We need a single-speed roadster bicycle in the vintage style, for adults who ride to work, shops and station in ordinary clothes. They sit upright, ride in all weathers, park outdoors and want little upkeep. Clothes must stay clear of chain grease and road spray. Rider and luggage together weigh up to 120 kg. We expect to sell 30,000 a year at a middle price: cost matters, but so do good looks and a long life.

Dealers will service it from the stock they hold, so it must take 32-635 tyres (700 mm outside), 1/2 x 1/8 in chain, bottom-bracket parts threaded 1.375 in x 24 (ISO 6696), screw-on freewheels (ISO 6698), 9/16 in x 20 pedals, M25 x 1 headset parts and 22 mm handlebar stems.

The maker is a general cycle works. It cuts, forms, joins, casts, forges, machines and moulds metals and plastics, has heat treatment and finishing lines, and buys components and materials from the usual trade suppliers.

| Need | Target or limit |
|---|---|
| Mass, ready to ride | at most 21 kg |
| Road speed at 60 crank turns a minute | 16 to 21 km/h |
| Braking force at the tyre, dry, 180 N at the hand (ISO 4210-2) | front 340 N, rear 220 N |
| Steering | at least 60° each way |
| Lean with a pedal at its lowest | at least 25° |
| Saddle height adjustment | at least 90 mm |
| Load on the saddle, no lasting bend | 1,000 N |
| Load on one pedal, no lasting bend | 1,000 N |
| Load on one handlebar grip, no lasting bend | 400 N |
| Gap from tyre to mudguard | at least 8 mm |

---

**What the rider does to it**

I start with the forces. A 1,000 N foot on a 170 mm crank and a 42-tooth ring of 85 mm radius pulls the chain with 1,000 × 170 / 85 = 2,000 N. The front brake's 340 N at the ground is harder on the frame, because it acts at the end of a long lever. The gear follows from the speed: 42 and 18 teeth give 2.33 × π × 0.7 m = 5.13 m a turn, or 18.5 km/h at 60 turns a minute.

The bottom bracket sits 290 mm up, 60 mm below the axles. With the pedal down, its outer lower edge is 108 mm up and 179 mm out, which allows a 31° lean. The head stands at 71° with 70 mm of fork offset, which leaves 46 mm of trail to centre the steering.

**Closing the frame**

A low-step frame would be easier to mount, but its single front tube takes the whole braking moment. That is 340 N × 755 mm = 257 N·m at the down tube's joint, and in a 30 x 1.5 mm tube it means 281 MPa beside a weld at every hard stop. With a top tube 70 mm higher at the head, the moment becomes a pull of 3.6 kN, or 29 MPa in a 28 x 1.5 mm tube. I choose the closed diamond, in S355 tube, mitred and welded. Stock diameters keep most of the work to sawing, notching and bending.

**The fork**

The steerer has a 25 mm thread outside and a 22 mm stem inside, which leaves little wall. Ignoring the wheel's load, which relieves it, braking bends the steerer with 340 × 712 = 242 N·m at the crown. Bored to 22.2 mm all the way down, it would reach 417 MPa, above its yield of 355. So I take tube with a 3 mm wall and ream only the top 110 mm. The foot then sees 237 MPa, and the reamed part about 260 MPa where it begins. The price is that the stem can rise only about 22 mm from its fitted height.

The blades are plain 22 x 1.5 mm tube. The crown is an investment casting whose sleeves run 90 mm down over them and thin toward the mouth, so the fork tapers without tapered tube. Steerer and blades are brazed in.

**Stopping on a rim under a wide mudguard**

I weigh three brakes. A 90 mm drum needs 340 × 350 / 45 = 2.6 kN of drag at its lining, where a pad at the rim needs 384 N. It also loads spokes and fork blade with the torque. A calliper gives more pad force for the same wire, but its arms must pass round a 54 mm mudguard and reach some 60 mm down to the rim, where they spring. It also wants parallel rim sides. I take a stirrup astride each wheel, which pulls two pads against the rim's inner face. It suits the style, and its straight legs slide in simple slotted guides. The front one stands ahead of the crown, where nothing stops it as the pads wear.

Rods could work the stirrups, but they would need joints across the steering. Cables cross it in a free bow. I buy heavy ones, 2 mm wire in 6 mm lined housing, and bend them no tighter than 45 mm, or 35 mm in the lead under the bracket. The front housing ends at a nose on the headset's keyed washer.

The hand pulls 145 mm from the lever's pivot and the wire 17.8 mm from it, a ratio of 8.2. So 180 N becomes 1,470 N in the wire. After friction in the bends, springs and guides I estimate 690 N at the front pads and 500 N at the rear.

**Bar, stem and saddle**

The bar has bends and welded lever posts, so it can't be threaded through a closed clamp. The stem head is split, with a cap and two M6 screws. One grip's 400 N at the bar's end puts 130 N·m into the stem tube. At the insertion mark, its weakest section, that is 130,000 / 625 = 208 MPa with the stem at its highest.

The saddle is one moulding in glass-filled nylon, hinged on a pin at the nose and carried on two coil springs with 9 mm of travel. With 1,000 N over the springs and the post at its highest, the load acts 94 mm behind the tube's mouth and gives 135 MPa at the post's mark. The mark stands 65 mm up the post, just over 2.5 diameters.

**Wheels and drive**

Hubs and rims are aluminium, with 36 stainless spokes in each wheel. The hubs are turned from bar, which keeps the two bearing seats true to each other. The rims are a rolled profile, joined to a hoop and then drilled. The mudguards are a 1 mm aluminium profile with a bead along each edge, curved on rolls, so they need one section all along. Steel would add about a kilogram.

Hubs, bracket and headset run on balls between cups and cones, which a dealer can adjust or replace. These races are case-hardened steel, formed or turned, then ground in the track. Cranks and levers are forged, with 5° of draft, and only their working faces are machined. A full chain case would have to be opened for every rear puncture, so I press an open guard that covers the upper run and curves round ahead of the ring.

Tyres, tubes, chain, freewheel, cables, ball retainers, pedal bearings and screws are bought.

**Putting it together**

Frame, fork and stem are joined and finished first. Then come headset, steering, bracket, stirrups and mudguards. The wheels go in before the brake shoes, because the shoes reach in under the rim. The wires are clamped once the shoes are set. Cranks, chain, guard, pedals and saddle follow.

**Against the brief**

- Mass: met, 18.4 kg.
- Speed: met, 18.5 km/h.
- Front braking: missed on my estimate. With a pad friction of 0.5, 690 × 0.5 × 310 / 350 = 306 N against 340. It needs a liner friction of 0.12 or less, or grippier pads. I choose pads with a friction of 0.6, which give 690 × 0.6 × 310 / 350 = 367 N; the compound has still to be found and tested. With only 8% in hand, the 690 N must be measured too.
- Rear braking: 221 N against 220, with no margin; the new pads would give 266 N. To be tested.
- Steering: met, 71° each way. The crown's cover then meets the down tube; there is no separate stop, so the paint will suffer. A rubber buffer on the down tube must prevent that and still leave 60°.
- Lean: met, 31°.
- Saddle height: met, 101 mm.
- Saddle load: to be tested. The post is safe under a still load, at 135 MPa against a yield of 355, but I can't settle the clip's edges and the saddle's nose ribs by hand.
- Pedal load: to be tested. The crank sees about 180 MPa in bending beside its boss, before twist.
- Grip load: to be tested. The stem tube is under yield; bar and clamp are not proven.
- Tyre gap: met, 12 mm at the front. The mudguard's beads, of 2.5 mm radius, lie 20.5 mm outward and 24.5 mm sideways from the middle of the tyre's 34 mm section, and √(20.5² + 24.5²) − 17 − 2.5 = 12 mm. The tread is cut into that round section, so nothing stands out of it. The rear has 23 mm.
- Dealers' parts: met, with 32-635 tyres, 1/2 x 1/8 chain, 1.375 x 24 bracket and freewheel, 9/16 x 20 pedals, M25 x 1 headset and 22 mm stem.
- Clean clothes: not shown. The chain's lower run is bare, and the front mudguard ends 240 mm up, so spray can reach the feet. It needs a flap, and the chain guard a trial in long clothes.
- 120 kg and long life outdoors: not shown. Frame, fork and wheels need fatigue tests at that load, and the finishes a salt-spray test. No luggage carrier is drawn; the buyer must say if one is wanted.
- Cost: open until it is worked out for 30,000 a year.

I see some weak spots, which stay open. The levers lie 80 to 107 mm from the bar's axis, a long reach for small hands; they must come in to the reach that ISO 4210-2 allows. The rear brake uses nearly all its lever travel at full force, so its pads must be kept within 2.5 mm of the rim. Nearer levers leave it still less, and 2 mm is already the heaviest usual brake wire. So the rear hand lever must pull more wire with less force, and a small lever by the bracket must win the force back; the pair has still to be worked out for full force on worn pads. Wet rims will brake much worse, so the new pads must also pass that standard's wet test. The rear brake needs resetting when the rear wheel is moved. The cotters must be fitted to their cranks, the guard's trimmed edge has no hem, and the saddle has no padding over its shell. That edge could cut a leg, so it is deburred and rounded before painting. The buyer has still to be asked about the resetting, the fitting and the bare saddle.

I haven't yet put the new pads, the nearer levers, the rear brake's pair of levers, the buffer and the flap into the model that follows. The brakes, the trial in long clothes, the fatigue and salt-spray tests, the load tests on saddle, pedal and grip, and the open cost hold up its release.

design.py (build123d, millimetres) builds the pieces and their assembly, and ends with product, the parts list, where each made piece names the folder of its shop programs. Its other words: bodies: what moves as one, the first standing still; joins: how the copies of a body hold; joints: a tree, each at 0 in the pose drawn; holds_by: the pair that keeps a setting, or hand, or load; stops: copies that meet at the end of a range; couples: gears, screws, belts and cables; rolls: how it runs on the floor; springs: their two ends; cables: drawn only; order: each copy with the way it comes from, and how far; show: about six seconds of the product at work; stands: false if it is held, hung or bolted down; comes_out: pulls right out; along: threaded on before the wire is fixed; seat: steadied by a rider; carries: the load of its use; yearly: how many are made in a year; spec: the ratings, loads, sizes and flows of such a product. Part 1 of 3:

FILE: design.py
"""Single-speed roadster bicycle with stirrup brakes, whose Bowden cables run close behind the bar and down the head."""

import math

from build123d import *


CUT = Mode.SUBTRACT
UP = (Align.CENTER, Align.CENTER, Align.MIN)
DOWN = (Align.CENTER, Align.CENTER, Align.MAX)


def sin(angle):
    return math.sin(math.radians(angle))


def cos(angle):
    return math.cos(math.radians(angle))


def polar(r, angle):
    """A step in the bicycle's middle plane; 0 is ahead, 90 is up."""
    return Vector(r * cos(angle), 0, r * sin(angle))


def slope(step):
    return math.degrees(math.atan2(step.Z, step.X))


def along(origin, angle):
    """A place in the middle plane with x at that angle, and y to the left."""
    return Pos(origin) * Rot(0, -angle, 0)


# Chain 1/2 x 1/8 inch (ISO 9633) and its wheels
PITCH, ROLLER, CHAIN_INSIDE, CHAIN_PLATE, LINKS = 12.7, 7.75, 3.3, 1, 108
RING_TEETH, SPROCKET_TEETH, TOOTH_T, CHAIN_LINE = 42, 18, 3, 44
RING_R, SPROCKET_R = (PITCH / 2 / sin(180 / n) for n in (RING_TEETH, SPROCKET_TEETH))

# Geometry; the middle of the bottom bracket is at x = 0
WHEEL_R, DROP, REAR_CENTRE, FRONT_CENTRE = 350, 60, 489, 660
SEAT_ANGLE, HEAD_ANGLE, RAKE = 73, 71, 70
BRACKET, REAR, FRONT = Vector(0, 0, WHEEL_R - DROP), Vector(-REAR_CENTRE, 0, WHEEL_R), Vector(FRONT_CENTRE, 0, WHEEL_R)
SEAT = along(BRACKET, 90 - SEAT_ANGLE)  # z up the seat tube
STEER = along(FRONT - polar(RAKE, 90 - HEAD_ANGLE), 90 - HEAD_ANGLE)  # z up the steering axis, from the axle's level
RIGHT, LEFT, HALF_TURN = Rot(90, 0, 0), Rot(-90, 0, 0), Rot(0, 0, 180)  # RIGHT and LEFT turn z outward
SIDES = (RIGHT, LEFT)
TPI_24, TPI_20 = 25.4 / 24, 25.4 / 20  # pitches of the cycle threads

# Fork and headset, French sizes: steerer 25 with M25 x 1, stem 22
CROWN_TOP, CROWN_DEEP, CROWN_LONG, CROWN_WAIST, SLEEVE_W, SLEEVE_DEEP, CROWN_EDGE = 407, 22, 32, 42, 26, 100, 6.5
COVER_T, COVER_DEEP, COVER_PLAY, COLLAR_D, COLLAR_H, CROWN_LUG = 0.6, 15, 0.4, 27, 7, (15, 13)
BLADE_D, BLADE_WALL, BLADE_Y, BLADE_SWEEP, BLADE_R, BLADE_TIP, BLADE_TOP = 22, 1.5, 51.5, 33, 260, 17, 10
STEERER_D, STEERER_WALL, STEERER_BORE, STEERER_REAM, STEERER_IN, STEERER_THREAD, STEERER_FLAT = 25, 3, 22.2, 110, 16, 30, 11.8
HEAD_BALL, HEAD_PITCH_R, HEAD_BALL_Z, HEAD_CUP_R, HEAD_CUP_H, SPIGOT_D, SPIGOT_L = 4, 17, 4.2, 21.5, 8, 30.2, 8
RACE_NOSE, CROWN_RACE_H, TOP_RACE_H, KEY_WASHER_T, HEAD_NUT_D, HEAD_NUT_H, HEAD_NUT_FLATS = 3.2, 11, 13, 4, 33, 10, 30
CROWN_HALF = BLADE_Y + SLEEVE_W / 2 + 0.5
TRACK_PLAY, PRESS = 0.02, 0.06  # round a ball; interference of pressed races

# Frame
HEAD_D, HEAD_WALL, HEAD_L = 35, 2.5, 132
HEAD_LOW = CROWN_TOP + COVER_T + CROWN_RACE_H
HEAD_HIGH = HEAD_LOW + HEAD_L
STEERER_TOP = HEAD_HIGH + TOP_RACE_H + KEY_WASHER_T + HEAD_NUT_H
STEERER_L, STEERER_KEY = STEERER_TOP - CROWN_TOP + STEERER_IN, HEAD_NUT_H + KEY_WASHER_T + 1.5
TOP_D, DOWN_D, MAIN_WALL, TOP_Z, DOWN_AT, VENT = 28, 30, 1.5, 825, 452, 4
SEAT_D, SEAT_WALL, SEAT_L, SEAT_BORE, SEAT_REAM, SLIT_W, SLIT_L, BINDER_BACK, BINDER_AT, BINDER_D = 28, 1.6, 578, 25, 185, 3, 40, 19, 564, 16
SHELL_D, SHELL_WALL, SHELL_W, SHELL_THREAD, SHELL_TAP = 40, 3, 68, 34.92, 15  # bottom bracket to ISO 6696: 1.375 in x 24, left-handed on the chain's side
REAR_SPACING, DROPOUT_T, SLOT_W, SLOT_AHEAD, SLOT_BEHIND = 114, 5, 10.4, 6, 18
EYELET, GUARD_EYE = (-6, 22), (48, 26)  # tapped holes of the dropout, from the axle
CHAIN_STAY_D, CHAIN_STAY_Y, CHAIN_STAY_LAP, STAY_WALL = 20, 21.5, (22, 47), 1.5
SEAT_STAY_D, SEAT_STAY_LAP, SEAT_STAY_EYE, STAY_BEND, BRIDGE_D = 16, (27, 50), (14, 10), 60, 12
BADGE_H, BADGE_W, BADGE_T, BADGE_AT = 50, 28, 0.5, 492
DROPOUT_Y = REAR_SPACING / 2 + DROPOUT_T
TOP_REAR = BRACKET + polar((TOP_Z - BRACKET.Z) / sin(SEAT_ANGLE), 180 - SEAT_ANGLE)
TOP_FRONT = (STEER * Pos(0, 0, (TOP_Z - STEER.position.Z) / sin(HEAD_ANGLE))).position
DOWN_FRONT = (STEER * Pos(0, 0, DOWN_AT)).position
BINDER = (SEAT * Pos(-BINDER_BACK, 0, BINDER_AT)).position
TOP_L, DOWN_L, CHAIN_STAY_L, SEAT_STAY_L = ((a - b).length for a, b in ((TOP_FRONT, TOP_REAR), (DOWN_FRONT, BRACKET), (BRACKET, REAR), (BINDER, REAR)))
DOWN_ANGLE, CHAIN_STAY_ANGLE, SEAT_STAY_ANGLE = slope(DOWN_FRONT - BRACKET), slope(BRACKET - REAR), slope(BINDER - REAR)

# Stem, bar and levers
WIRE_D, WIRE_HOLE, HOUSING_D, HOUSING_BEND, LINER_D = 2, 2.5, 6, 45, 2.8  # stock heavy brake cables: stainless wire in PTFE-lined housing
FERRULE, BARREL = (6.8, 8), (7, 6)  # socket for a housing's end cap, and the wire's barrel nipple
STEM_D, STEM_WALL, STEM_LOW, STEM_MITRE, WEDGE_L = 22, 2.5, 495, 60, 25
REACH, BAR_AT, STEM_BOSS_D, STEM_LIP_D, STEM_BOSS, STEM_SOCKET, NECK_D, DRAW_BOLT_L = 44, 665, 28, 25.5, (-32, 8), 33, 20, 200
CLAMP_GAP, CLAMP_RINGS = 1.5, ((31, 32), (34, 20), (36, 8))  # rings: diameter, width
PINCH_DROP, PINCH_D, PINCH_HALF, PINCH_SEAT, PINCH_HOLE, PINCH_RECESS = 16.5, 14, 10, 7, 6.6, 11
MARK_W, MARK_DEEP, STEM_MARK, POST_MARK = 1, 0.15, 60, 65  # rings that mark the least insertion (ISO 4210-2)
BAR_D, BAR_WALL, BAR_BEND = 22, 2, 66
BAR_POINTS = ((0, 126, 0), (-20, 222, 60), (-93, 320, 31))  # left half, from the clamp
GRIP_L, GRIP_D, GRIP_END, GRIP_BEADS, GRIP_NET_AT, GRIP_MESH, GRIP_ROWS = 100, 30, 4, (2.2, 12, 92), 52, 7, 10
FLUTE_R, FLUTE_DEEP, GRIP_BORE = 5, 0.3, 20.4  # the grip is stretched onto the bar
LEVER_PIVOT, LEVER_SWEEP, POST_ROOT = Vector(54, 203, 2), 30, 0.6  # the post stands part way up the bar's rise
LEVER_T, LEVER_ROOT, LEVER_EYE_R, HORN, HORN_R, LEVER_PLAY, BUSH_D, BUSH_WALL = 7, 13, 8.5, Vector(-2, 18), 6.5, 0.25, 8, 1.4
POST_T, POST_R, POST_ROOT_R, POST_START, POST_BOSS, POST_HEAD_Z = 6, 5.2, 6, 4, 14, -6.5
WIRE_ANGLE, HORN_SLIT, SLIT_BELOW, ENTRY_W, ENTRY_ANGLE, EYE_STOCK = 175, 2.4, 5, 2.5, 40, 1
LEVER_LINE = ((-14, -4), (-72, -25), (-120, -46), (-152, -70))
WEDGE_SHIFT = (STEERER_BORE - STEM_D + PRESS) / 2  # the draw bolt slides tube and wedge apart until they are tight in the steerer
STEM = STEER * Pos(-WEDGE_SHIFT, 0, BAR_AT)
BAR = Pos((STEM * Pos(REACH, 0, 0)).position)

# Brakes: a stirrup astride each wheel pulls two pads against the rim's inner face
STIRRUP_D, STIRRUP_Y, STIRRUP_TOP, STIRRUP_END, STIRRUP_BEND, STIRRUP_THREAD, STROKE = 8, 32, 383, 281, 18, 26, 2.5
GUIDE_BAR, FORK_GUIDE_BAR, FORK_GUIDE_AHEAD, GUIDE_W, GUIDE_L, GUIDE_AT, FRONT_BRAKE_TILT = (18, 10), (40, 10), 7.5, 8.6, 24, 326, 3.2
SHOE_T, SHOE_AT, SHOE_EYE_R, PAD_L, PAD_W, PAD_Y, PAD_RIVET, PAD_RIVET_GAP = 4, 293, 8, 40, 7, 10, 3, 24
PAD_HOLDER_T, PAD_HOLDER_R, PAD_HOLDER_H, DOVETAIL, END_TAB_W = 1, 0.6, 4.5, 8, 5
BRAKE_SPRING_D, BRAKE_SPRING_WIRE, THIN_NUT, LEG_FLAT, LEG_FLAT_L = 11, 1, 4, 3.2, 21
LEAD_D, LEAD_WALL, LEAD_L, LEAD_BEND, WIRE_STOP_BAR, WIRE_STOP_L, WIRE_STOP_AT, WIRE_STOP_TURN = 6, 1.5, 15, 35, (14, 12), 10, 480, 50
ANCHOR_T, ANCHOR_W, ANCHOR_H, ANCHOR_HEAD, ANCHOR_BOLT_L = 3, 16, 11, (11, 3), 14
ADJUSTER_D, ADJUSTER_L, ADJUSTER_HEAD, ADJUSTER_NUT, ADJUSTER_OUT, HANGER_X, HANGER_R = 6, 20, (9, 10), 3, 5, 28, 7
BRAKE_SPRING_AT, BRAKE_OFFSET = SHOE_AT + SHOE_T + THIN_NUT, (CHAIN_STAY_D + GUIDE_BAR[0]) / 2
GUIDE_BACK = BLADE_Y - SLEEVE_W / 2 - STIRRUP_Y
REAR_BRAKE = along(REAR, CHAIN_STAY_ANGLE - 90) * Pos(BRAKE_OFFSET, 0, 0)  # z along the stirrup's legs
FRONT_BRAKE = along(FRONT, 90 - HEAD_ANGLE + FRONT_BRAKE_TILT) * HALF_TURN * Pos(BRAKE_OFFSET, 0, 0)

# Wheels: 32-635 tyres on straight-sided rims 635 x 20 (ISO 5775); 36 spokes crossed three times, axles M10 x 1
TYRE_W, TYRE_T, BEAD_R, RIM_R, RIM_BED, RIM_EDGE, RIM_W, RIM_INSIDE = 34, 3, 317.5, 310, 313, 323.5, 30, 20
RIM_WELL, RIM_LIP, TAPE_W = (8.4, 13), 2.2, 12
SPOKES, CROSSES, SPOKE_D, SPOKE_L, ELBOW, ELBOW_R, SPOKE_HEAD = 36, 3, 2, 306, 4.5, 2, (3.8, 1)
SPOKE_HOLE, NIPPLE_D, NIPPLE_L, NIPPLE_HEAD, NIPPLE_SQUARE, NIPPLE_HOLE, VALVE_D = 2.6, 4, 11, (6.4, 2.4), (3.3, 5), 4.6, 6
FLANGE_D, FLANGE_T, FLANGE_Y, SPOKE_CIRCLE, BARREL_D, HUB_END_D, HUB_BORE, FLANGE_BEVEL = 49, 3, 30, 41, 22, 31, 14, (3, 1)
HUB_BALL, HUB_PITCH_R, HUB_BALL_Z, HUB_CUP_D, HUB_CUP_H, CONE_NOSE, CONE_H, CONE_FLATS = 4.76, 9, 4, 26, 8, 3, 12, 14
AXLE_D, LOCKNUT_H, AXLE_WASHER, AXLE_NUT, FRONT_OUT, REAR_OUT, FREEWHEEL_THREAD, FREEWHEEL_AT = 10, 5, 2, 8.4, 24, 17, 34.92, 36  # freewheel thread to ISO 6698: 1.375 in x 24
FRONT_SPACING, FRONT_EYE_Y = 2 * (BLADE_Y - BLADE_WALL), BLADE_Y + BLADE_WALL + AXLE_WASHER + AXLE_NUT

# Cranks and pedals: pedal thread 9/16 in x 20, cotters 9
CRANK_L, CRANK_ANGLE, CRANK_Y, CRANK_BOSS_R, CRANK_BOSS_H, CRANK_EYE_R, CRANK_EYE_H, DRAFT = 170, -79, 78, 17.5, 8, 12.5, 8, 5
SWAGE_D, SWAGE_KEYS, SWAGE_KEY_D, SWAGE_LIP, SWAGE_PROUD, WINDOWS, LEFT_BOSS = 24, 12, 4, (27, 1.2), 2.5, 6, -22
SPINDLE_D, SPINDLE_HALF, COTTER_D, COTTER_X, COTTER_Z, COTTER_SLOPE, COTTER_SEAT, SPINDLE_FLAT = 16, 85, 9, 8.3, -12, 3, 10, 5
SPINDLE_BAR, COTTER_BODY, COTTER_TAIL, PEDAL_SHANK = 25, (-6, 17), 14, 14
BB_BALL, BB_PITCH_R, BB_BALL_Y, BB_CUP, BB_CUP_HOLE, CUP_PINS, CUP_FLATS, RING_D, RING_T = 6.35, 11.75, 29, (22, 38), 17.5, 14, 36, 45, 4
PEDAL_THREAD, PEDAL_FACE, PEDAL_SPAN, PEDAL_W, PEDAL_H, PEDAL_WALL, PEDAL_WEB, PEDAL_CORNER = 14.29, 7, (10, 94), 72, 22, 3, 2, 11
PEDAL_NECK, NECK_RELIEF = 1.5, (14.5, 2)  # plain shank behind the pedal's rolled thread, and the crank's counterbore for it
INNER_BEARING, OUTER_BEARING, OUTER_AT = (12, 14.9, 21, 5), (8, 11.5, 19, 6), 78  # bore, over the inner ring, outside, width
BEARING_FIT, PEDAL_FILLET = 0.008, 1.4  # interference of their seats; radius at the root of the larger seat
AMBER_L, AMBER_W, AMBER_H, AMBER_X, CAP_H = 50, 13, 9, 22, 4.5
CRANK_SHOULDER = CHAIN_LINE + TOOTH_T / 2 - CRANK_Y

# Saddle
POST_D, POST_WALL, POST_PLAY, POST_L, POST_TOP, CLIP_H, CLIP_HALF, CLIP_BACK = SEAT_BORE, 2, 0.06, 200, 659, 24, 15.5, 18
JAW_D, JAW_T, JAW_GAP, JAW_HEEL, RAIL_D, RAIL_UP = 32, 6.5, 1.2, -12, 8, 8.7
SERRATIONS, SERRATION_R, SERRATION_H, NOSE_RIBS, NOSE_RIB_Z = 36, (8, 11), 0.6, (-86, -56), 956
NOSE_PIN, SPRING_X, SPRING_Y, SPRING_D, SPRING_WIRE, SPRING_L, SPRING_TRAVEL, CANTLE_T = Vector(-72, 0, 947), -248, 46, 26, 4, 42, 9, 4
SADDLE_WALL, SADDLE_BASE, SADDLE_FULL, PIN_SEAT, PIN_D, PIN_PLAY, PIN_THREAD, EYELET_D = 4, 880, 3, 33, 8, 0.2, 12, 15
CHEEK_GAP, CHEEK_Z, PILLAR_D = 12.4, 940, 12
SADDLE_ROWS = ((-332, 26, 914), (-328, 54, 948), (-319, 78, 971), (-300, 96, 983), (-272, 103, 986), (-240, 99, 984), (-206, 85, 980), (-172, 66, 977), (-138, 50, 977),
               (-105, 41, 979), (-74, 37, 980), (-48, 33, 978), (-30, 26, 967), (-21, 14, 942))  # x, half width, top
SADDLE_EDGE = ((-340, 940), (-290, 930), (-230, 908), (-175, 895), (-125, 909), (-75, 931), (-12, 953))
CLIP_BOLT = (SEAT * Pos(-CLIP_BACK, 0, POST_TOP - CLIP_H / 2)).position
RAIL_Y, RAIL_Z = CLIP_HALF + JAW_T + JAW_GAP / 2, CLIP_BOLT.Z + RAIL_UP
RAIL_FLAT, CANTLE_W = 0.4 * RAIL_D, SPRING_D + 4
CANTLE_Z = RAIL_Z + RAIL_FLAT / 2
SPRING_Z = CANTLE_Z + CANTLE_T

# Mudguards and chain guard
GUARD_T, MUD_W, MUD_DEEP, MUD_BACK_R, MUD_BEAD_R, FLARE_R, FLARE = 1, 54, 27, 18, 2.5, 120, 15
FRONT_MUD_R, FRONT_MUD_ARC, FRONT_STAY_AT = 378, (79, 197), 180
REAR_MUD_R, REAR_MUD_ARC, REAR_STAY_AT, REFLECTOR_AT, REAR_STRAP_AT = 392, (-3, 170), 153, 143, -0.8
CLIP_REACH, CLIP_T = 10, 1  # the clip of a mudguard's stay: from screw to wire, and thickness
WIRE_STAY_D, STRAP_L, STRAP_W, STRAP_T, M5_HOLE = 4, 54, 14, 1.5, 5.5
CASE_T, CASE_DEEP, CASE_EDGE, CASE_REAR, CASE_TOP, CASE_LOW, CASE_FRONT, CASE_INNER, CASE_END = 0.8, 22, 4, -427, 122, 72, 143, 97, -4  # from the bracket
CASE_SCREW, CASE_RIB, HOLDER_T, HOLDER_R = (-93, 102), (-325, -112), 5, 7.5
CASE_Y = DROPOUT_Y + STRAP_T
MUD_SCREW_AT = slope((STEER * Pos(0, 0, math.sqrt(FRONT_MUD_R ** 2 - RAKE ** 2))).position - FRONT)


# ---- features that many pieces share

def band(r0, r1, z0, z1, mode=Mode.ADD):
    """A rectangle of a half section that is to be revolved."""
    Polygon((r0, z0), (r1, z0), (r1, z1), (r0, z1), align=None, mode=mode)


def track(r, z, ball, way):
    """Takes a ball track out of a half section; it is open toward the corner that way = (radial, axial) names."""
    with Locations((r, z)):
        Circle(ball / 2 + TRACK_PLAY, mode=CUT)
    band(*sorted((r, r + 30 * way[0])), *sorted((z - way[1] * (ball / 2 + TRACK_PLAY), z + 60 * way[1])), CUT)
    band(*sorted((r - way[0] * (ball / 2 + TRACK_PLAY), r + 30 * way[0])), *sorted((z, z + 60 * way[1])), CUT)


def relief(d, z):
    """The groove in which a cut thread runs out."""
    band(d / 2 - 0.8, d / 2, z, z + 2, CUT)


def bore(at, way, d, depth, point=False):
    """point: it ends in a drill's cone."""
    with Locations(Plane(at, z_dir=way)):
        Cylinder(d / 2, depth, align=UP, mode=CUT)
        if point:
            with Locations((0, 0, depth)):
                Cone(d / 2, 0, d / 2 * cos(59) / sin(59), align=UP, mode=CUT)


def sleeve(d, hole, length):
    with BuildPart() as part:
        Cylinder(d / 2, length, align=UP)
        Hole(hole / 2)
    return part.part


def flat_size(d, wall):
    """Thickness and width of a tube's or rod's end when it is pressed flat."""
    return (2 * wall, math.pi * (d - wall) / 2 + wall) if wall else (0.4 * d, 1.96 * d)


def bent(path, d, wall=0, flats=(0, 0), squares=((0, 1, 0), (0, 1, 0))):
    """Tube or rod along a path; flats: how much of each end is pressed flat; squares: along what."""
    first, last = (abs(k - (flat + 1.2 * d) / path.length) if flat else k for k, flat in enumerate(flats))
    thick, wide = flat_size(d, wall)
    with BuildPart() as part:
        with BuildSketch(Plane(path @ first, z_dir=path % first)):
            Circle(d / 2)
            if wall:
                Circle(d / 2 - wall, mode=CUT)
        sweep(path=path.trim(first, last) if any(flats) else path)
        for flat, square, at, way in zip(flats, squares, (first, last), (-1, 1)):
            if flat:
                root = Plane(path @ at, x_dir=square, z_dir=(path % at) * way)
                for inset, mode in ((0, Mode.ADD), (wall, CUT))[:1 + bool(wall)]:
                    for share in (0, 0.93 if inset else 1):
                        with BuildSketch(root.offset(share * 1.2 * d)):
                            sizes = [d + share * (size - d) - 2 * inset + (-0.1 if inset else 0.1) * (not share) for size in (thick, wide)]
                            RectangleRounded(*sizes, max((1 - share) * (d / 2 - inset) - 0.15, 0.2))
                    loft(ruled=True, mode=mode)
                with BuildSketch(root.offset(1.2 * d)):
                    RectangleRounded(thick, wide, 0.2)
                extrude(amount=flat)
    return part.part


def route(points, radius):
    with BuildLine() as line:
        FilletPolyline(*points, radius=radius)
    return line.wire()


def crossing(path, x):
    """The point and direction of a stay where it passes x."""
    edge = next(e for e in path.edges() if min((e @ 0).X, (e @ 1).X) < x < max((e @ 0).X, (e @ 1).X))
    return edge @ ((x - (edge @ 0).X) / ((edge @ 1).X - (edge @ 0).X)), edge % 0


def mitred(d, wall, length, mitres):
    """A tube along x whose ends fit the tubes that it meets: (a point on the axis, direction, diameter) of each."""
    with BuildPart() as part:
        with BuildSketch(Plane.YZ):
            Circle(d / 2)
            if wall:
                Circle(d / 2 - wall, mode=CUT)
        extrude(amount=length)
        for at, way, size in mitres:
            bore(Vector(at) - Vector(way) * 50, way, size, 100)
    return part.solids().sort_by(SortBy.VOLUME)[-1]


# ---- frame

TOP_MITRES = [((0, 0, 0), polar(1, 180 - SEAT_ANGLE), SEAT_D), ((TOP_L, 0, 0), polar(1, 180 - HEAD_ANGLE), HEAD_D)]
DOWN_MITRES = [((0, 0, 0), (0, 1, 0), SHELL_D), ((0, 0, 0), polar(1, 180 - SEAT_ANGLE - DOWN_ANGLE), SEAT_D), ((DOWN_L, 0, 0), polar(1, 180 - HEAD_ANGLE - DOWN_ANGLE), HEAD_D)]
SEAT_MITRES = [((0, 0, 0), (0, 1, 0), SHELL_D)]


def make_top_tube():
    return mitred(TOP_D, MAIN_WALL, TOP_L, TOP_MITRES)


def make_down_tube():
    return mitred(DOWN_D, MAIN_WALL, DOWN_L, DOWN_MITRES)


def make_seat_tube():
    with BuildPart() as part:
        add(mitred(SEAT_D, SEAT_WALL, SEAT_L, SEAT_MITRES))
        bore((SEAT_L, 0, 0), (-1, 0, 0), SEAT_BORE, SEAT_REAM)
        with Locations((SEAT_L, 0, SEAT_D / 2)):
            Box(2 * SLIT_L, SLIT_W, 8, mode=CUT)  # the binder bolt draws this slit shut
    return part.part


HEAD_VENTS = [(0, 0, (STEER.inverse() * Pos(p)).position.Z - HEAD_LOW - down) for p, down in ((TOP_FRONT, -5), (DOWN_FRONT, 8))]


def make_head_tube():
    with BuildPart() as part:
        add(sleeve(HEAD_D, SPIGOT_D, HEAD_L))
        for at in HEAD_VENTS:
            bore(at, (-1, 0, 0), VENT, HEAD_D)
    return part.part

SHELL_VENTS = [((0, 0, 0), (cos(a), sin(a), 0)) for a in (DOWN_ANGLE, 180 - SEAT_ANGLE)]


def make_bracket_shell():
    with BuildPart() as part:
        Cylinder(SHELL_D / 2, SHELL_W)
        Hole(SHELL_D / 2 - SHELL_WALL)
        for way in (1, -1):
            bore((0, 0, -way * SHELL_W / 2), (0, 0, way), SHELL_THREAD, SHELL_TAP)
        for at, way in SHELL_VENTS:
            bore(at, way, VENT, SHELL_D)
    return part.part

# The left stays, with x from the rear axle; turned over they are the right ones
CHAIN_STAY = route([(CHAIN_STAY_LAP[0], DROPOUT_Y + STAY_WALL), (CHAIN_STAY_LAP[1] + 2 * CHAIN_STAY_D, DROPOUT_Y + STAY_WALL), (CHAIN_STAY_L - 10, CHAIN_STAY_Y)], STAY_BEND)
SEAT_STAY = route([(SEAT_STAY_LAP[0], DROPOUT_Y + STAY_WALL), (SEAT_STAY_LAP[1] + 2 * SEAT_STAY_D, DROPOUT_Y + STAY_WALL), (REAR_MUD_R - MUD_DEEP, (MUD_W + SEAT_STAY_D) / 2 + 2),
                   (SEAT_STAY_L - SEAT_STAY_EYE[0] - 2 * SEAT_STAY_D, SEAT_D / 2 + STAY_WALL), (SEAT_STAY_L + SEAT_STAY_EYE[1], SEAT_D / 2 + STAY_WALL)], STAY_BEND)
CHAIN_STAY_FLATS, SEAT_STAY_FLATS = (CHAIN_STAY_LAP[1] - CHAIN_STAY_LAP[0], 0), (SEAT_STAY_LAP[1] - SEAT_STAY_LAP[0], sum(SEAT_STAY_EYE))


def make_chain_stay():
    with BuildPart() as part:
        add(bent(CHAIN_STAY, CHAIN_STAY_D, STAY_WALL, CHAIN_STAY_FLATS))
        bore((CHAIN_STAY_L, 0, 0), (0, 1, 0), SHELL_D, SHELL_W)
    return part.part


def make_seat_stay():
    with BuildPart() as part:
        add(bent(SEAT_STAY, SEAT_STAY_D, STAY_WALL, SEAT_STAY_FLATS))
        bore((SEAT_STAY_L, 0, 0), (0, 1, 0), 6.5, SEAT_D)
    return part.part


SEAT_BRIDGE_AT = REAR_MUD_R + BRIDGE_D / 2
CHAIN_BRIDGE_AT = (REAR_MUD_R + STRAP_T + BRIDGE_D / 2) / cos(CHAIN_STAY_ANGLE - REAR_STRAP_AT)


def bridge_mitres(stay, x, d):
    at, way = crossing(stay, x)
    return [((0, 0, 0), (-way.Y, 0, way.X), d), ((2 * at.Y, 0, 0), (way.Y, 0, way.X), d)]


SEAT_BRIDGE_MITRES, CHAIN_BRIDGE_MITRES = bridge_mitres(SEAT_STAY, SEAT_BRIDGE_AT, SEAT_STAY_D), bridge_mitres(CHAIN_STAY, CHAIN_BRIDGE_AT, CHAIN_STAY_D)
SEAT_BRIDGE_L, CHAIN_BRIDGE_L = SEAT_BRIDGE_MITRES[1][0][0], CHAIN_BRIDGE_MITRES[1][0][0]


def make_seat_bridge():
    with BuildPart() as part:
        add(mitred(BRIDGE_D, 0, SEAT_BRIDGE_L, SEAT_BRIDGE_MITRES))
        with Locations((SEAT_BRIDGE_L / 2, 0, 0)):
            Hole(2.5)
    return part.part


def make_chain_bridge():
    return mitred(BRIDGE_D, 0, CHAIN_BRIDGE_L, CHAIN_BRIDGE_MITRES)


def make_dropout():
    def on(angle, out, aside):
        return out * cos(angle) - aside * sin(angle), out * sin(angle) + aside * cos(angle)

    low, high = CHAIN_STAY_LAP[1] - 1, SEAT_STAY_LAP[1] - 1
    with BuildPart() as part:
        with BuildSketch() as plate:
            Polygon((-SLOT_BEHIND, -15), (8, -15), on(CHAIN_STAY_ANGLE, low, -18), on(CHAIN_STAY_ANGLE, low, 18), on(SEAT_STAY_ANGLE, high, -15), on(SEAT_STAY_ANGLE, high, 15),
                    (EYELET[0] - 8, EYELET[1] + 7), (-SLOT_BEHIND, 14), align=None)
            with Locations(GUARD_EYE):
                SlotCenterPoint((-8, -4), (0, 0), 17)
            with Locations((-SLOT_BEHIND, 0)):
                SlotCenterToCenter(2 * (SLOT_BEHIND + SLOT_AHEAD), SLOT_W, mode=CUT)
            fillet([v for v in plate.vertices() if v.X < 0 or v.Y < -10 or v.Y > 40], 3)
            with Locations(EYELET, GUARD_EYE):
                Circle(2.5, mode=CUT)
        extrude(amount=DROPOUT_T)
    return part.part


BINDER_L, BINDER_MITRE = (SEAT_D - SLIT_W) / 2, ((BINDER_BACK, 0, -SLIT_W / 2), (0, 1, 0), SEAT_D)


def make_binder_boss():
    with BuildPart() as part:
        add(sleeve(BINDER_D, 6.5, BINDER_L))
        bore(Vector(BINDER_MITRE[0]) - (0, BINDER_D, 0), *BINDER_MITRE[1:], 2 * BINDER_D)
    return part.part


def make_head_badge():
    with BuildPart() as part:
        Cylinder(HEAD_D / 2 + BADGE_T, BADGE_H + 2)
        Hole(HEAD_D / 2)
        with BuildSketch(Plane.YZ):
            Ellipse(BADGE_W / 2 - 2, BADGE_H / 2)
        extrude(amount=HEAD_D, mode=Mode.INTERSECT)
    return part.part


# ---- fork and headset

def make_steerer():
    with BuildPart() as part:
        add(sleeve(STEERER_D, STEERER_D - 2 * STEERER_WALL, STEERER_L))
        bore((0, 0, STEERER_L), (0, 0, -1), STEERER_BORE, STEERER_REAM, point=True)  # for the stem; the foot keeps its thick wall
        with Locations((-STEERER_FLAT - 5, 0, STEERER_L)):
            Box(10, 20, 2 * STEERER_KEY, mode=CUT)  # keys the washer
    return part.part


MUD_SCREW = (STEER * Pos(0, 0, CROWN_TOP)).inverse() * along(FRONT + polar(FRONT_MUD_R, MUD_SCREW_AT), MUD_SCREW_AT - 90)  # in the crown


def crown_block(grow, deep, play=0):
    with BuildPart() as part:
        with BuildSketch(Plane.XY.offset(grow)):
            with BuildLine():
                half = [(CROWN_LONG / 2, -CROWN_HALF), (CROWN_WAIST / 2, 0), (CROWN_LONG / 2, CROWN_HALF)]
                FilletPolyline(*half, *[(-x, -y) for x, y in half], radius=(12, 60, 12) * 2, close=True)
            make_face()
            if grow + play:
                offset(amount=grow + play)
        extrude(amount=-deep - grow)
        fillet(part.edges().group_by(Axis.Z)[-1], CROWN_EDGE + grow)
    return part.part


def make_crown(cast=False):  # its long sleeves carry the taper of the fork, whose blades are plain tube
    with BuildPart() as part:
        add(crown_block(0, CROWN_DEEP))
        for y in (-BLADE_Y, BLADE_Y):
            for z, long in ((-CROWN_DEEP, CROWN_LONG - 1), (-SLEEVE_DEEP, SLEEVE_W)):
                with BuildSketch(Plane((0, y, z))):
                    RectangleRounded(long, SLEEVE_W, SLEEVE_W / 2 - 0.2)
            loft(ruled=True)
            bore((0, y, -BLADE_TOP), (0, 0, -1), BLADE_D + 0.1 - 1.1 * cast, SLEEVE_DEEP)
        with BuildSketch(Plane.XY.offset(-5)):  # hollows between the sockets
            with GridLocations(1, BLADE_Y + 2, 1, 2):
                RectangleRounded(CROWN_LONG - 4, 18, 5)
        extrude(amount=-CROWN_DEEP, mode=CUT)
        with BuildPart():  # lug for the mudguard
            with BuildSketch(Plane((-1, 0, -COVER_DEEP - 1))):
                RectangleRounded(*CROWN_LUG, 4)
            extrude(amount=-25)
            split(bisect_by=Plane(MUD_SCREW))
        Cylinder(COLLAR_D / 2 + 0.5 * cast, COLLAR_H, align=UP)
        bore((0, 0, COLLAR_H), (0, 0, -1), STEERER_D + 0.1 - 1.1 * cast, COLLAR_H + STEERER_IN)
        if not cast:
            with Locations((0, -BLADE_Y), (0, BLADE_Y)):
                Hole(VENT / 2)  # vents the blades in the furnace
            bore(MUD_SCREW.position, Plane(MUD_SCREW).z_dir, 5, 12)
            bore(MUD_SCREW.position, Plane(MUD_SCREW).z_dir, 4.2, 25)
    return part.part


def make_crown_cover():
    with BuildPart() as part:
        add(crown_block(COVER_T, COVER_DEEP, COVER_PLAY))
        add(crown_block(0, COVER_DEEP + 1, COVER_PLAY), mode=CUT)
        Hole(COLLAR_D / 2 + 0.25)
    return part.part


BLADE_KNEE = RAKE * cos(BLADE_SWEEP) / sin(BLADE_SWEEP)
BLADE = route([(0, 0, CROWN_TOP - BLADE_TOP), (0, 0, BLADE_KNEE), Vector(RAKE, 0, 0) + polar(BLADE_TIP, BLADE_SWEEP - 90)], BLADE_R)
BLADE_END = Plane((RAKE, 0, 0), x_dir=BLADE % 1, z_dir=(0, 1, 0))


def make_fork_blade():
    with BuildPart() as part:
        add(bent(BLADE, BLADE_D, BLADE_WALL, (0, 2 * BLADE_TIP - 2)))
        with BuildSketch(BLADE_END):
            Rectangle(2 * BLADE_TIP, 3 * BLADE_TIP, align=(Align.MIN, Align.CENTER))
            Circle(BLADE_TIP - 0.5, mode=CUT)
            SlotCenterPoint((BLADE_TIP, 0), (0, 0), SLOT_W)
        extrude(amount=BLADE_WALL + 1, both=True, mode=CUT)
    return part.part


def make_head_cup():
    with BuildPart() as part:
        with BuildSketch(Plane.XZ) as half:
            band(STEERER_D / 2 + 0.7, HEAD_CUP_R, 0, HEAD_CUP_H)
            fillet(half.vertices().group_by(Axis.X)[-1].sort_by(Axis.Y)[0], 3.5)
            band(STEERER_D / 2 + 0.7, (SPIGOT_D + PRESS) / 2, -SPIGOT_L, 0)
            chamfer(half.vertices().group_by(Axis.Y)[0].sort_by(Axis.X)[-1], 0.5)
            track(HEAD_PITCH_R, HEAD_BALL_Z, HEAD_BALL, (-1, 1))
        revolve()
    return part.part


def head_race(hole, height):
    """A cone of the headset, drawn over its cup."""
    with BuildPart() as part:
        with BuildSketch(Plane.XZ) as half:
            band(hole / 2, HEAD_PITCH_R + 1.6, RACE_NOSE, height)
            track(HEAD_PITCH_R, HEAD_BALL_Z, HEAD_BALL, (1, -1))
            band(hole / 2, HEAD_CUP_R - 0.5, HEAD_CUP_H + 0.5, height)
            fillet(half.vertices().group_by(Axis.X)[-1].sort_by(Axis.Y)[-1], (height - HEAD_CUP_H) / 2)
            fillet([v for v in half.vertices() if v.Y == HEAD_CUP_H + 0.5 and HEAD_PITCH_R < v.X < HEAD_CUP_R - 1], 0.6)
        revolve()
    return part.part


def make_crown_race():
    return head_race(COLLAR_D - PRESS, CROWN_RACE_H)


def make_top_race():
    return head_race(STEERER_D, TOP_RACE_H)


def make_keyed_washer():
    with BuildPart() as part:
        with BuildSketch():
            with BuildLine():  # its nose is the hanger of the front brake's cable
                r = HEAD_NUT_D / 2 + 1.5
                lean = math.degrees(math.acos((r - HANGER_R) / HANGER_X))
                flank = [Vector(x + size * cos(lean), size * sin(lean)) for x, size in ((0, r), (HANGER_X, HANGER_R))]
                Line(*flank)
                for point, tip in zip(flank, (-r, HANGER_X + HANGER_R)):
                    ThreePointArc(point, (tip, 0), (point.X, -point.Y))
                Line(*[(p.X, -p.Y) for p in flank])
            make_face()
            with Locations((HANGER_X, 0)):
                Circle(ADJUSTER_D / 2, mode=CUT)
            with BuildSketch(mode=CUT):
                Circle(STEERER_D / 2 + 0.15)
                split(bisect_by=Plane.YZ.offset(-STEERER_FLAT - 0.15))
        extrude(amount=KEY_WASHER_T)
    return part.part


def make_head_nut(flats=True):
    with BuildPart() as part:
        add(sleeve(HEAD_NUT_D, STEERER_D, HEAD_NUT_H))
        fillet(part.edges().group_by(Axis.Z)[-1].sort_by(SortBy.RADIUS)[-1], 2)
        if flats:
            Box(2 * HEAD_NUT_D, HEAD_NUT_FLATS, 3 * HEAD_NUT_H, mode=Mode.INTERSECT)
    return part.part


# ---- stem, bar and levers

STEM_L = BAR_AT + STEM_BOSS[0] + STEM_SOCKET - STEM_LOW
STEM_SLANT = Plane((0, 0, 0), z_dir=polar(1, 90 + STEM_MITRE))


def insertion_mark(d, z):
    with Locations((0, 0, z)):
        add(sleeve(d + 1, d - 2 * MARK_DEEP, MARK_W), mode=CUT)


def make_stem_tube():
    with BuildPart() as part:
        with Locations((0, 0, -STEM_D)):
            add(sleeve(STEM_D, STEM_D - 2 * STEM_WALL, STEM_L + STEM_D))
        split(bisect_by=STEM_SLANT)
        insertion_mark(STEM_D, STEM_MARK)
    return part.part


def make_wedge():
    with BuildPart() as part:
        with Locations((0, 0, -WEDGE_L)):
            add(sleeve(STEM_D, 8, 2 * WEDGE_L))
        split(bisect_by=STEM_SLANT, keep=Keep.BOTTOM)
    return part.part


PINCHES = [Pos(REACH, 0, 0) * Rot(0, turn, 0) * Plane((PINCH_SEAT, 0, -PINCH_DROP), z_dir=(1, 0, 0)).location for turn in (0, 180)]  # the lower screw goes in from the front, the upper from behind


def bar_clamp(side, cast):  # in two halves with two screws, so that the bar goes in with its bends and lever posts
    """side: 1 is the cap, -1 the stem's half."""
    with BuildPart() as part:
        for d, wide in CLAMP_RINGS:
            with BuildPart(Plane.XZ.shift_origin((REACH, 0, 0))) as ring:
                Cylinder(d / 2, wide)
                fillet(ring.edges().filter_by(GeomType.CIRCLE), 0.9)
        with BuildSketch(Plane.YZ.offset(REACH)):
            SlotCenterToCenter(2 * PINCH_DROP, PINCH_D, rotation=90)
        extrude(amount=PINCH_HALF, both=True)
        if side < 0:
            with BuildSketch(Plane((0, 0, -4), z_dir=(REACH, 0, 4))):
                Circle(NECK_D / 2)
            extrude(amount=REACH)
        bore((REACH, -20, 0), (0, 1, 0), BAR_D, 40)
        split(bisect_by=Plane((REACH + side * CLAMP_GAP / 2, 0, 0), z_dir=(side, 0, 0)))
        if not cast:
            for seat in map(Plane, PINCHES):
                bore(seat.origin, -seat.z_dir, PINCH_HOLE, PINCH_SEAT)
                bore(seat.origin, -seat.z_dir, 6, 24)
                bore(seat.origin, seat.z_dir, PINCH_RECESS, 10)
    return part.part


def make_clamp_cap(cast=False):
    return bar_clamp(1, cast)


def make_stem_head(cast=False):
    with BuildPart() as part:
        with BuildSketch(Plane.XZ) as half:
            Polygon((0, STEM_BOSS[0]), (STEM_LIP_D / 2, STEM_BOSS[0]), (STEM_BOSS_D / 2, STEM_BOSS[1]), (0, STEM_BOSS[1]), align=None)
            fillet(half.vertices().sort_by(Axis.X)[-1], 3)
        revolve()
        add(bar_clamp(-1, cast))
        bore((0, 0, STEM_BOSS[0]), (0, 0, 1), STEM_D + 0.1 - 1.1 * cast, STEM_SOCKET)  # the tube is brazed in it, 1.5 diameters deep
        if not cast:
            bore((0, 0, 0), (0, 0, 1), 8.5, 10)
    return part.part


HANDLEBAR = route([(x, -y, z) for x, y, z in BAR_POINTS[::-1]] + list(BAR_POINTS), BAR_BEND)


def lever_place(side):
    """side: -1 is right, 1 is left. x points ahead in the lever's plane and y up, from the pivot."""
    return Pos(LEVER_PIVOT.X, side * LEVER_PIVOT.Y, LEVER_PIVOT.Z) * Rot(0, 0, -side * LEVER_SWEEP) * RIGHT


POST_BASE = Vector(BAR_POINTS[0]) * (1 - POST_ROOT) + Vector(BAR_POINTS[1]) * POST_ROOT
POST_FOOT = (lever_place(-1).inverse() * Pos(POST_BASE.X, -POST_BASE.Y, POST_BASE.Z)).position
WIRE_AIM = Vector(cos(WIRE_ANGLE), sin(WIRE_ANGLE))
POST_MOUTH = HORN + WIRE_AIM * (HORN_R - 0.1)  # the horn rests against it
POST_END, POST_HEAD = POST_MOUTH + WIRE_AIM * POST_BOSS, POST_MOUTH + WIRE_AIM * (POST_BOSS - 4) + (0, 0, POST_HEAD_Z)
POST_AXIS, POST_LENGTH, POST_FACE = Plane(POST_FOOT, z_dir=POST_HEAD - POST_FOOT), (POST_HEAD - POST_FOOT).length, -LEVER_T / 2 - LEVER_PLAY
LEVER_TRAVEL = math.degrees(STROKE / HORN.cross(WIRE_AIM).Z)


def post_ends(side):
    """Where a lever post meets the bar's axis, and its head, from the clamp."""
    return Vector(POST_BASE.X, side * POST_BASE.Y, POST_BASE.Z), (lever_place(side) * Pos(POST_HEAD.X, POST_HEAD.Y, -side * POST_HEAD_Z)).position


BAR_HOLES = [(root, head - root, 2 * POST_ROOT_R) for root, head in map(post_ends, (-1, 1))]


def make_handlebar():
    with BuildPart() as part:
        add(bent(HANDLEBAR, BAR_D, BAR_WALL))
        for at, way, d in BAR_HOLES:
            bore(at, way, d, BAR_D)
    return part.part


def make_right_lever_post(cast=False):
    with BuildPart() as part:
        with BuildSketch(Plane(POST_AXIS.location * RIGHT)) as half:
            Polygon((0, POST_START), (POST_ROOT_R - 0.05, POST_START), (POST_ROOT_R - 0.05, 16), (POST_R - 0.3, POST_LENGTH), (0, POST_LENGTH), align=None)
            fillet(half.vertices().group_by(Axis.X)[-1].sort_by(Axis.Y)[0], POST_ROOT_R - 0.5)
        revolve(axis=Axis(POST_FOOT, POST_AXIS.z_dir))
        split(bisect_by=Plane.XY.offset(POST_FACE), keep=Keep.BOTTOM)
        with BuildSketch(Plane.XY.offset(POST_FACE)):
            Circle(LEVER_EYE_R)
            SlotCenterPoint((POST_MOUTH + WIRE_AIM * 5) / 2, (0, 0), 2 * POST_R + 3)
        extrude(amount=-POST_T)
        with BuildSketch(Plane(POST_MOUTH, x_dir=(0, 0, 1), z_dir=WIRE_AIM)):  # stops the housing, in line with the wire
            Circle(POST_R)
            Rectangle(POST_T - POST_FACE, 2 * POST_R, align=(Align.MAX, Align.CENTER))
        extrude(amount=POST_BOSS)
        if not cast:
            bore((0, 0, POST_FACE), (0, 0, -1), 5, POST_T)
            bore(POST_END, -WIRE_AIM, WIRE_HOLE, POST_BOSS)
            bore(POST_END, -WIRE_AIM, *FERRULE, point=True)
    return part.part


def make_left_lever_post(cast=False):
    return mirror(make_right_lever_post(cast), Plane.XY)

def make_brake_lever(forged=False):
    with BuildPart() as part:
        with BuildSketch() as eye:
            Polygon(HORN, (-2, 0), (-1, -2), (2, -2), (4, 1), align=None)  # eye and horn
            offset(amount=HORN_R)
        extrude(amount=LEVER_T / 2 + EYE_STOCK * forged, taper=DRAFT)  # this face is milled, so that the eye stays thinner than its bush
        extrude(eye.sketch, -LEVER_T / 2, taper=DRAFT)
        with BuildSketch():
            SlotCenterPoint(Vector(LEVER_LINE[0]) * 0.7, (0, 0), LEVER_ROOT)
        extrude(amount=LEVER_T / 2, both=True, taper=DRAFT)
        line = Edge.make_spline([Vector(p) for p in LEVER_LINE])
        for at, high, wide in ((0, 6.1, 3.2), (0.08, 6.8, 4.8), (0.2, 6.4, 6), (0.4, 5.6, 6), (0.6, 5, 5.5), (0.8, 4.5, 5), (1, 4, 4.2)):
            with BuildSketch(Plane(line @ at, x_dir=(0, 0, 1), z_dir=line % at)):
                Ellipse(wide, high)
        loft()
        with Locations(line @ 1):
            Sphere(5)
        if not forged:
            Hole(BUSH_D / 2 + 0.1)
            with Locations(HORN):  # the barrel swivels in this hole, and its wire in the slit
                Hole(BARREL[0] / 2 + 0.1)
            with Locations(Pos(HORN) * Rot(0, 0, WIRE_ANGLE) * Pos(0, SLIT_BELOW, 0)):
                Box(4 * HORN_R, 2 * HORN_R, HORN_SLIT, align=(Align.CENTER, Align.MAX, Align.CENTER), mode=CUT)
            with Locations(Pos(HORN) * Rot(0, 0, ENTRY_ANGLE)):
                Box(2 * HORN_R, ENTRY_W, LEVER_T, align=(Align.MIN, Align.CENTER, Align.MIN), mode=CUT)  # the wire is hooked in through one cheek
    return part.part


def make_lever_bush():  # the pivot screw tightens on it and leaves the lever free
    return sleeve(BUSH_D, BUSH_D - 2 * BUSH_WALL, LEVER_T + 2 * LEVER_PLAY)

def make_grip():
    with BuildPart() as part:
        with BuildSketch(Plane.XZ) as half:
            band(0, GRIP_D / 2, 0, GRIP_L)
            fillet(half.vertices().group_by(Axis.Y)[-1].sort_by(Axis.X)[-1], 4)
            with Locations(*[(GRIP_D / 2 - 0.5, z) for z in GRIP_BEADS]):
                Circle(2)
            with Locations((GRIP_D / 2 + FLUTE_R - FLUTE_DEEP, GRIP_NET_AT)):
                with GridLocations(1, GRIP_MESH, 1, GRIP_ROWS + 1):
                    Circle(FLUTE_R, mode=CUT)
            band(0, GRIP_BORE / 2, 0, GRIP_L - GRIP_END, CUT)
        revolve()
        with Locations((0, 0, GRIP_NET_AT)):
            with PolarLocations(GRIP_D / 2 + FLUTE_R - FLUTE_DEEP + 0.05, 14, 90 / 7):
                Cylinder(FLUTE_R, GRIP_MESH * GRIP_ROWS, mode=CUT)  # with the rings, a net for the hand
    return part.part


# ---- brakes

STIRRUP = route([(0, -STIRRUP_Y, STIRRUP_END), (0, -STIRRUP_Y, STIRRUP_TOP), (0, STIRRUP_Y, STIRRUP_TOP), (0, STIRRUP_Y, STIRRUP_END)], STIRRUP_BEND)


def make_stirrup():
    with BuildPart() as part:
        add(bent(STIRRUP, STIRRUP_D))
        with Locations((0, 0, STIRRUP_END)):
            with GridLocations(1, 2 * (STIRRUP_Y + LEG_FLAT + 1), 1, 2):
                Box(10, 2, LEG_FLAT_L, align=UP, mode=CUT)  # these flats key the shoes
    return part.part


def make_wire_anchor():  # stands on the stirrup's arch
    with BuildPart() as part:
        with BuildSketch() as plate:
            Circle(ANCHOR_W / 2)
            Rectangle(ANCHOR_W, ANCHOR_H, align=(Align.CENTER, Align.MAX))
            fillet(plate.vertices().group_by(Axis.Y)[0], 1.5)
            Circle(ADJUSTER_D / 2 + 0.2, mode=CUT)
        extrude(amount=ANCHOR_T)
    return part.part


def make_anchor_bolt():  # the wire lies in the groove under its head, and is drawn against the anchor
    with BuildPart() as part:
        Cylinder(ANCHOR_HEAD[0] / 2, ANCHOR_HEAD[1], align=DOWN)
        Cylinder(ADJUSTER_D / 2, ANCHOR_BOLT_L, align=UP)
        bore((0, -ANCHOR_W, -WIRE_D / 3), (0, 1, 0), WIRE_D + 0.2, 2 * ANCHOR_W)
    return part.part


def make_cable_adjuster():
    with BuildPart() as part:
        add(nut(0, *ADJUSTER_HEAD))
        Cylinder(ADJUSTER_D / 2, ADJUSTER_L, align=DOWN)
        Hole(WIRE_HOLE / 2)
        bore((0, 0, ADJUSTER_HEAD[1]), (0, 0, -1), *FERRULE)
    return part.part


def leg_guide(bar, ahead):
    with BuildPart() as part:
        with BuildSketch():
            with Locations((-ahead, GUIDE_BACK)):
                Rectangle(*bar, align=(Align.MIN, Align.MAX))
            with Locations((0, GUIDE_W / 2)):
                Rectangle(GUIDE_W, bar[1], align=(Align.CENTER, Align.MAX), mode=CUT)
        extrude(amount=GUIDE_L)
    return part.part


def make_stirrup_guide():
    return leg_guide(GUIDE_BAR, GUIDE_BAR[0] / 2)


def make_fork_guide():  # holds the front stirrup ahead of the crown, where nothing limits its stroke
    return leg_guide(FORK_GUIDE_BAR, FORK_GUIDE_AHEAD)


def make_brake_shoe():
    reach = STIRRUP_Y - PAD_Y
    with BuildPart() as part:
        with BuildSketch() as plate:
            SlotCenterPoint((0, -reach / 2), (0, 0), 2 * SHOE_EYE_R)
            split(bisect_by=Plane.ZX.offset(-reach))
            with Locations((0, -reach)):
                RectangleRounded(PAD_L, PAD_W + 2.5, 2)
            fillet([v for v in plate.vertices() if abs(abs(v.X) - SHOE_EYE_R) < 0.01 and v.Y < -1], 6)
            with BuildSketch(mode=CUT):
                Circle(STIRRUP_D / 2 + 0.15)
                split(bisect_by=Plane.XZ.offset(-LEG_FLAT - 0.15))
            with Locations((-PAD_RIVET_GAP / 2, -reach), (PAD_RIVET_GAP / 2, -reach)):
                Circle(PAD_RIVET / 2 + 0.05, mode=CUT)
        extrude(amount=SHOE_T)
    return part.part


def channel(half, lean):
    """The section of a folded strip, whose floor's top is at 0 and whose sides lean in."""
    r, t, leg = PAD_HOLDER_R, PAD_HOLDER_T, PAD_HOLDER_H - PAD_HOLDER_T - PAD_HOLDER_R
    centre, out, up = Vector(half - r, r), Vector(cos(lean), sin(lean)), Vector(-sin(lean), cos(lean))
    with BuildSketch() as face:
        with BuildLine():
            inner, outer = (RadiusArc(centre - (0, size), centre + out * size, -size) for size in (r, r + t))
            Polyline(inner @ 1, inner @ 1 + up * leg, outer @ 1 + up * leg, outer @ 1)
            Polyline(inner @ 0, (0, 0), (0, -t), outer @ 0)
        make_face()
        mirror(about=Plane.YZ)
    return face.sketch


SIDE_L = PAD_L - 2 * PAD_HOLDER_R - 2


def make_pad_holder():  # its sides dovetail the pad, and a tab at each end takes the drag
    with BuildPart() as part:
        extrude(Plane.YZ * channel(PAD_W / 2, DOVETAIL), SIDE_L / 2, both=True)
        extrude(Plane.XZ * channel(PAD_L / 2, 0), END_TAB_W / 2, both=True)
        with GridLocations(PAD_RIVET_GAP, 1, 2, 1):
            Hole(PAD_RIVET / 2 + 0.05)
    return part.part


def make_brake_pad():
    with BuildPart() as part:
        with BuildSketch(Plane.YZ):
            neck, high = PAD_W / 2 - 0.3, PAD_HOLDER_H - PAD_HOLDER_T
            Polygon((0, 0), (PAD_W / 2 + 0.2, 0), (neck, high), (neck - 0.1, 12), (0, 12), align=None)
            mirror(about=Plane.YZ)
        extrude(amount=PAD_L / 2, both=True)
        fillet(part.faces().sort_by(Axis.Z)[0].edges(), PAD_HOLDER_R)
        with Locations(Pos(-BRAKE_OFFSET, 0, -SHOE_AT - SHOE_T - PAD_HOLDER_T - STROKE) * RIGHT):
            Cylinder(RIM_R, 2 * PAD_W, mode=Mode.INTERSECT)
        with GridLocations(PAD_RIVET_GAP, 1, 2, 1):
            Box(6, 2 * PAD_W, 4, mode=CUT)  # room for the rivets' heads
    return part.part


LEAD_TURN = DOWN_ANGLE - CHAIN_STAY_ANGLE
LEAD_R = (SHELL_D + LEAD_D) / 2
LEAD_KNEE = polar(LEAD_R - LEAD_BEND + LEAD_BEND / cos(LEAD_TURN / 2), CHAIN_STAY_ANGLE + LEAD_TURN / 2 - 90)
LEAD = route([LEAD_KNEE - polar(2 * LEAD_L, CHAIN_STAY_ANGLE), LEAD_KNEE, LEAD_KNEE + polar(2 * LEAD_L, DOWN_ANGLE)], LEAD_BEND)


def make_wire_lead():  # takes the rear wire round under the bracket, in a PTFE liner
    return bent(LEAD, LEAD_D, LEAD_WALL)


def make_wire_stop():  # carries the rear cable's adjuster, from which the wire runs on bare
    with BuildPart() as part:
        with Locations((LEAD_R - DOWN_D / 2, 0, 0)):
            Box(*WIRE_STOP_BAR, WIRE_STOP_L, align=(Align.MAX, Align.CENTER, Align.MAX))
        Hole(ADJUSTER_D / 2)
    return part.part


def make_brake_spring():
    return sleeve(BRAKE_SPRING_D, BRAKE_SPRING_D - 2 * BRAKE_SPRING_WIRE, GUIDE_AT - BRAKE_SPRING_AT)


# ---- wheels

def rim_section():
    with BuildSketch() as half:
        Polygon((RIM_R, 0), (RIM_BED, 0), (RIM_BED, RIM_WELL[0] / 2), (BEAD_R, RIM_WELL[1] / 2), (BEAD_R, RIM_INSIDE / 2), (RIM_EDGE, RIM_INSIDE / 2), (RIM_EDGE, RIM_INSIDE / 2 + RIM_LIP),
                (RIM_R, RIM_W / 2 + 0.5), align=None)  # the pads run beside the spoke bed, under the solid bead seats
        fillet(half.vertices().group_by(Axis.X)[0].sort_by(Axis.Y)[-1], 2)
        fillet(half.vertices().group_by(Axis.X)[-1], 0.8)
        mirror(about=Plane.XZ)
    return half.sketch


RIM_HOLES = [(360 / SPOKES * k, NIPPLE_HOLE) for k in range(SPOKES)] + [(270 + 180 / SPOKES, VALVE_D + 0.5)]


def make_rim():
    with BuildPart() as part:
        with BuildSketch(Plane.XZ):
            add(rim_section())
        revolve()
        for size in (NIPPLE_HOLE, VALVE_D + 0.5):
            with Locations(*[Rot(0, 0, a) * Pos(RIM_R, 0, 0) * Rot(0, 90, 0) for a, d in RIM_HOLES if d == size]):
                Cylinder(size / 2, 10, mode=CUT)
    return part.part


def lacing():
    """For each spoke: its hole's angle in the flange, the flange (1 is right), the spoke's place and the nipple's."""
    for k in range(SPOKES):
        flange, lead = (-1) ** k, (-1) ** (k // 2)
        angle, seat = 360 / SPOKES * (k + 2 * CROSSES * lead), Vector(RIM_BED, 0, 0).rotate(Axis.Z, 360 / SPOKES * k)
        way = Vector(0, 0, flange * lead)  # the heads lie in and out by turns
        hole = Vector(SPOKE_CIRCLE / 2, 0, flange * FLANGE_Y).rotate(Axis.Z, angle)
        span, elbow = seat - hole, ELBOW - FLANGE_T / 2 - 0.2
        square = (way - span * (way.dot(span) / span.length ** 2)).normalized()
        head = span * (elbow / span.length ** 2) + square * math.sqrt(1 - (elbow / span.length) ** 2)
        leg = (span - head * elbow).normalized()
        yield angle, flange, Plane(hole + head * (elbow - ELBOW), x_dir=leg, z_dir=head).location, Plane(seat, z_dir=leg).location


SPOKE = route([(0, 0, -SPOKE_HEAD[1]), (0, 0, ELBOW), (SPOKE_L, 0, ELBOW)], ELBOW_R)


def make_spoke():
    with BuildPart() as part:
        add(bent(SPOKE, SPOKE_D))
        Cylinder(SPOKE_HEAD[0] / 2, SPOKE_HEAD[1], align=DOWN)
    return part.part
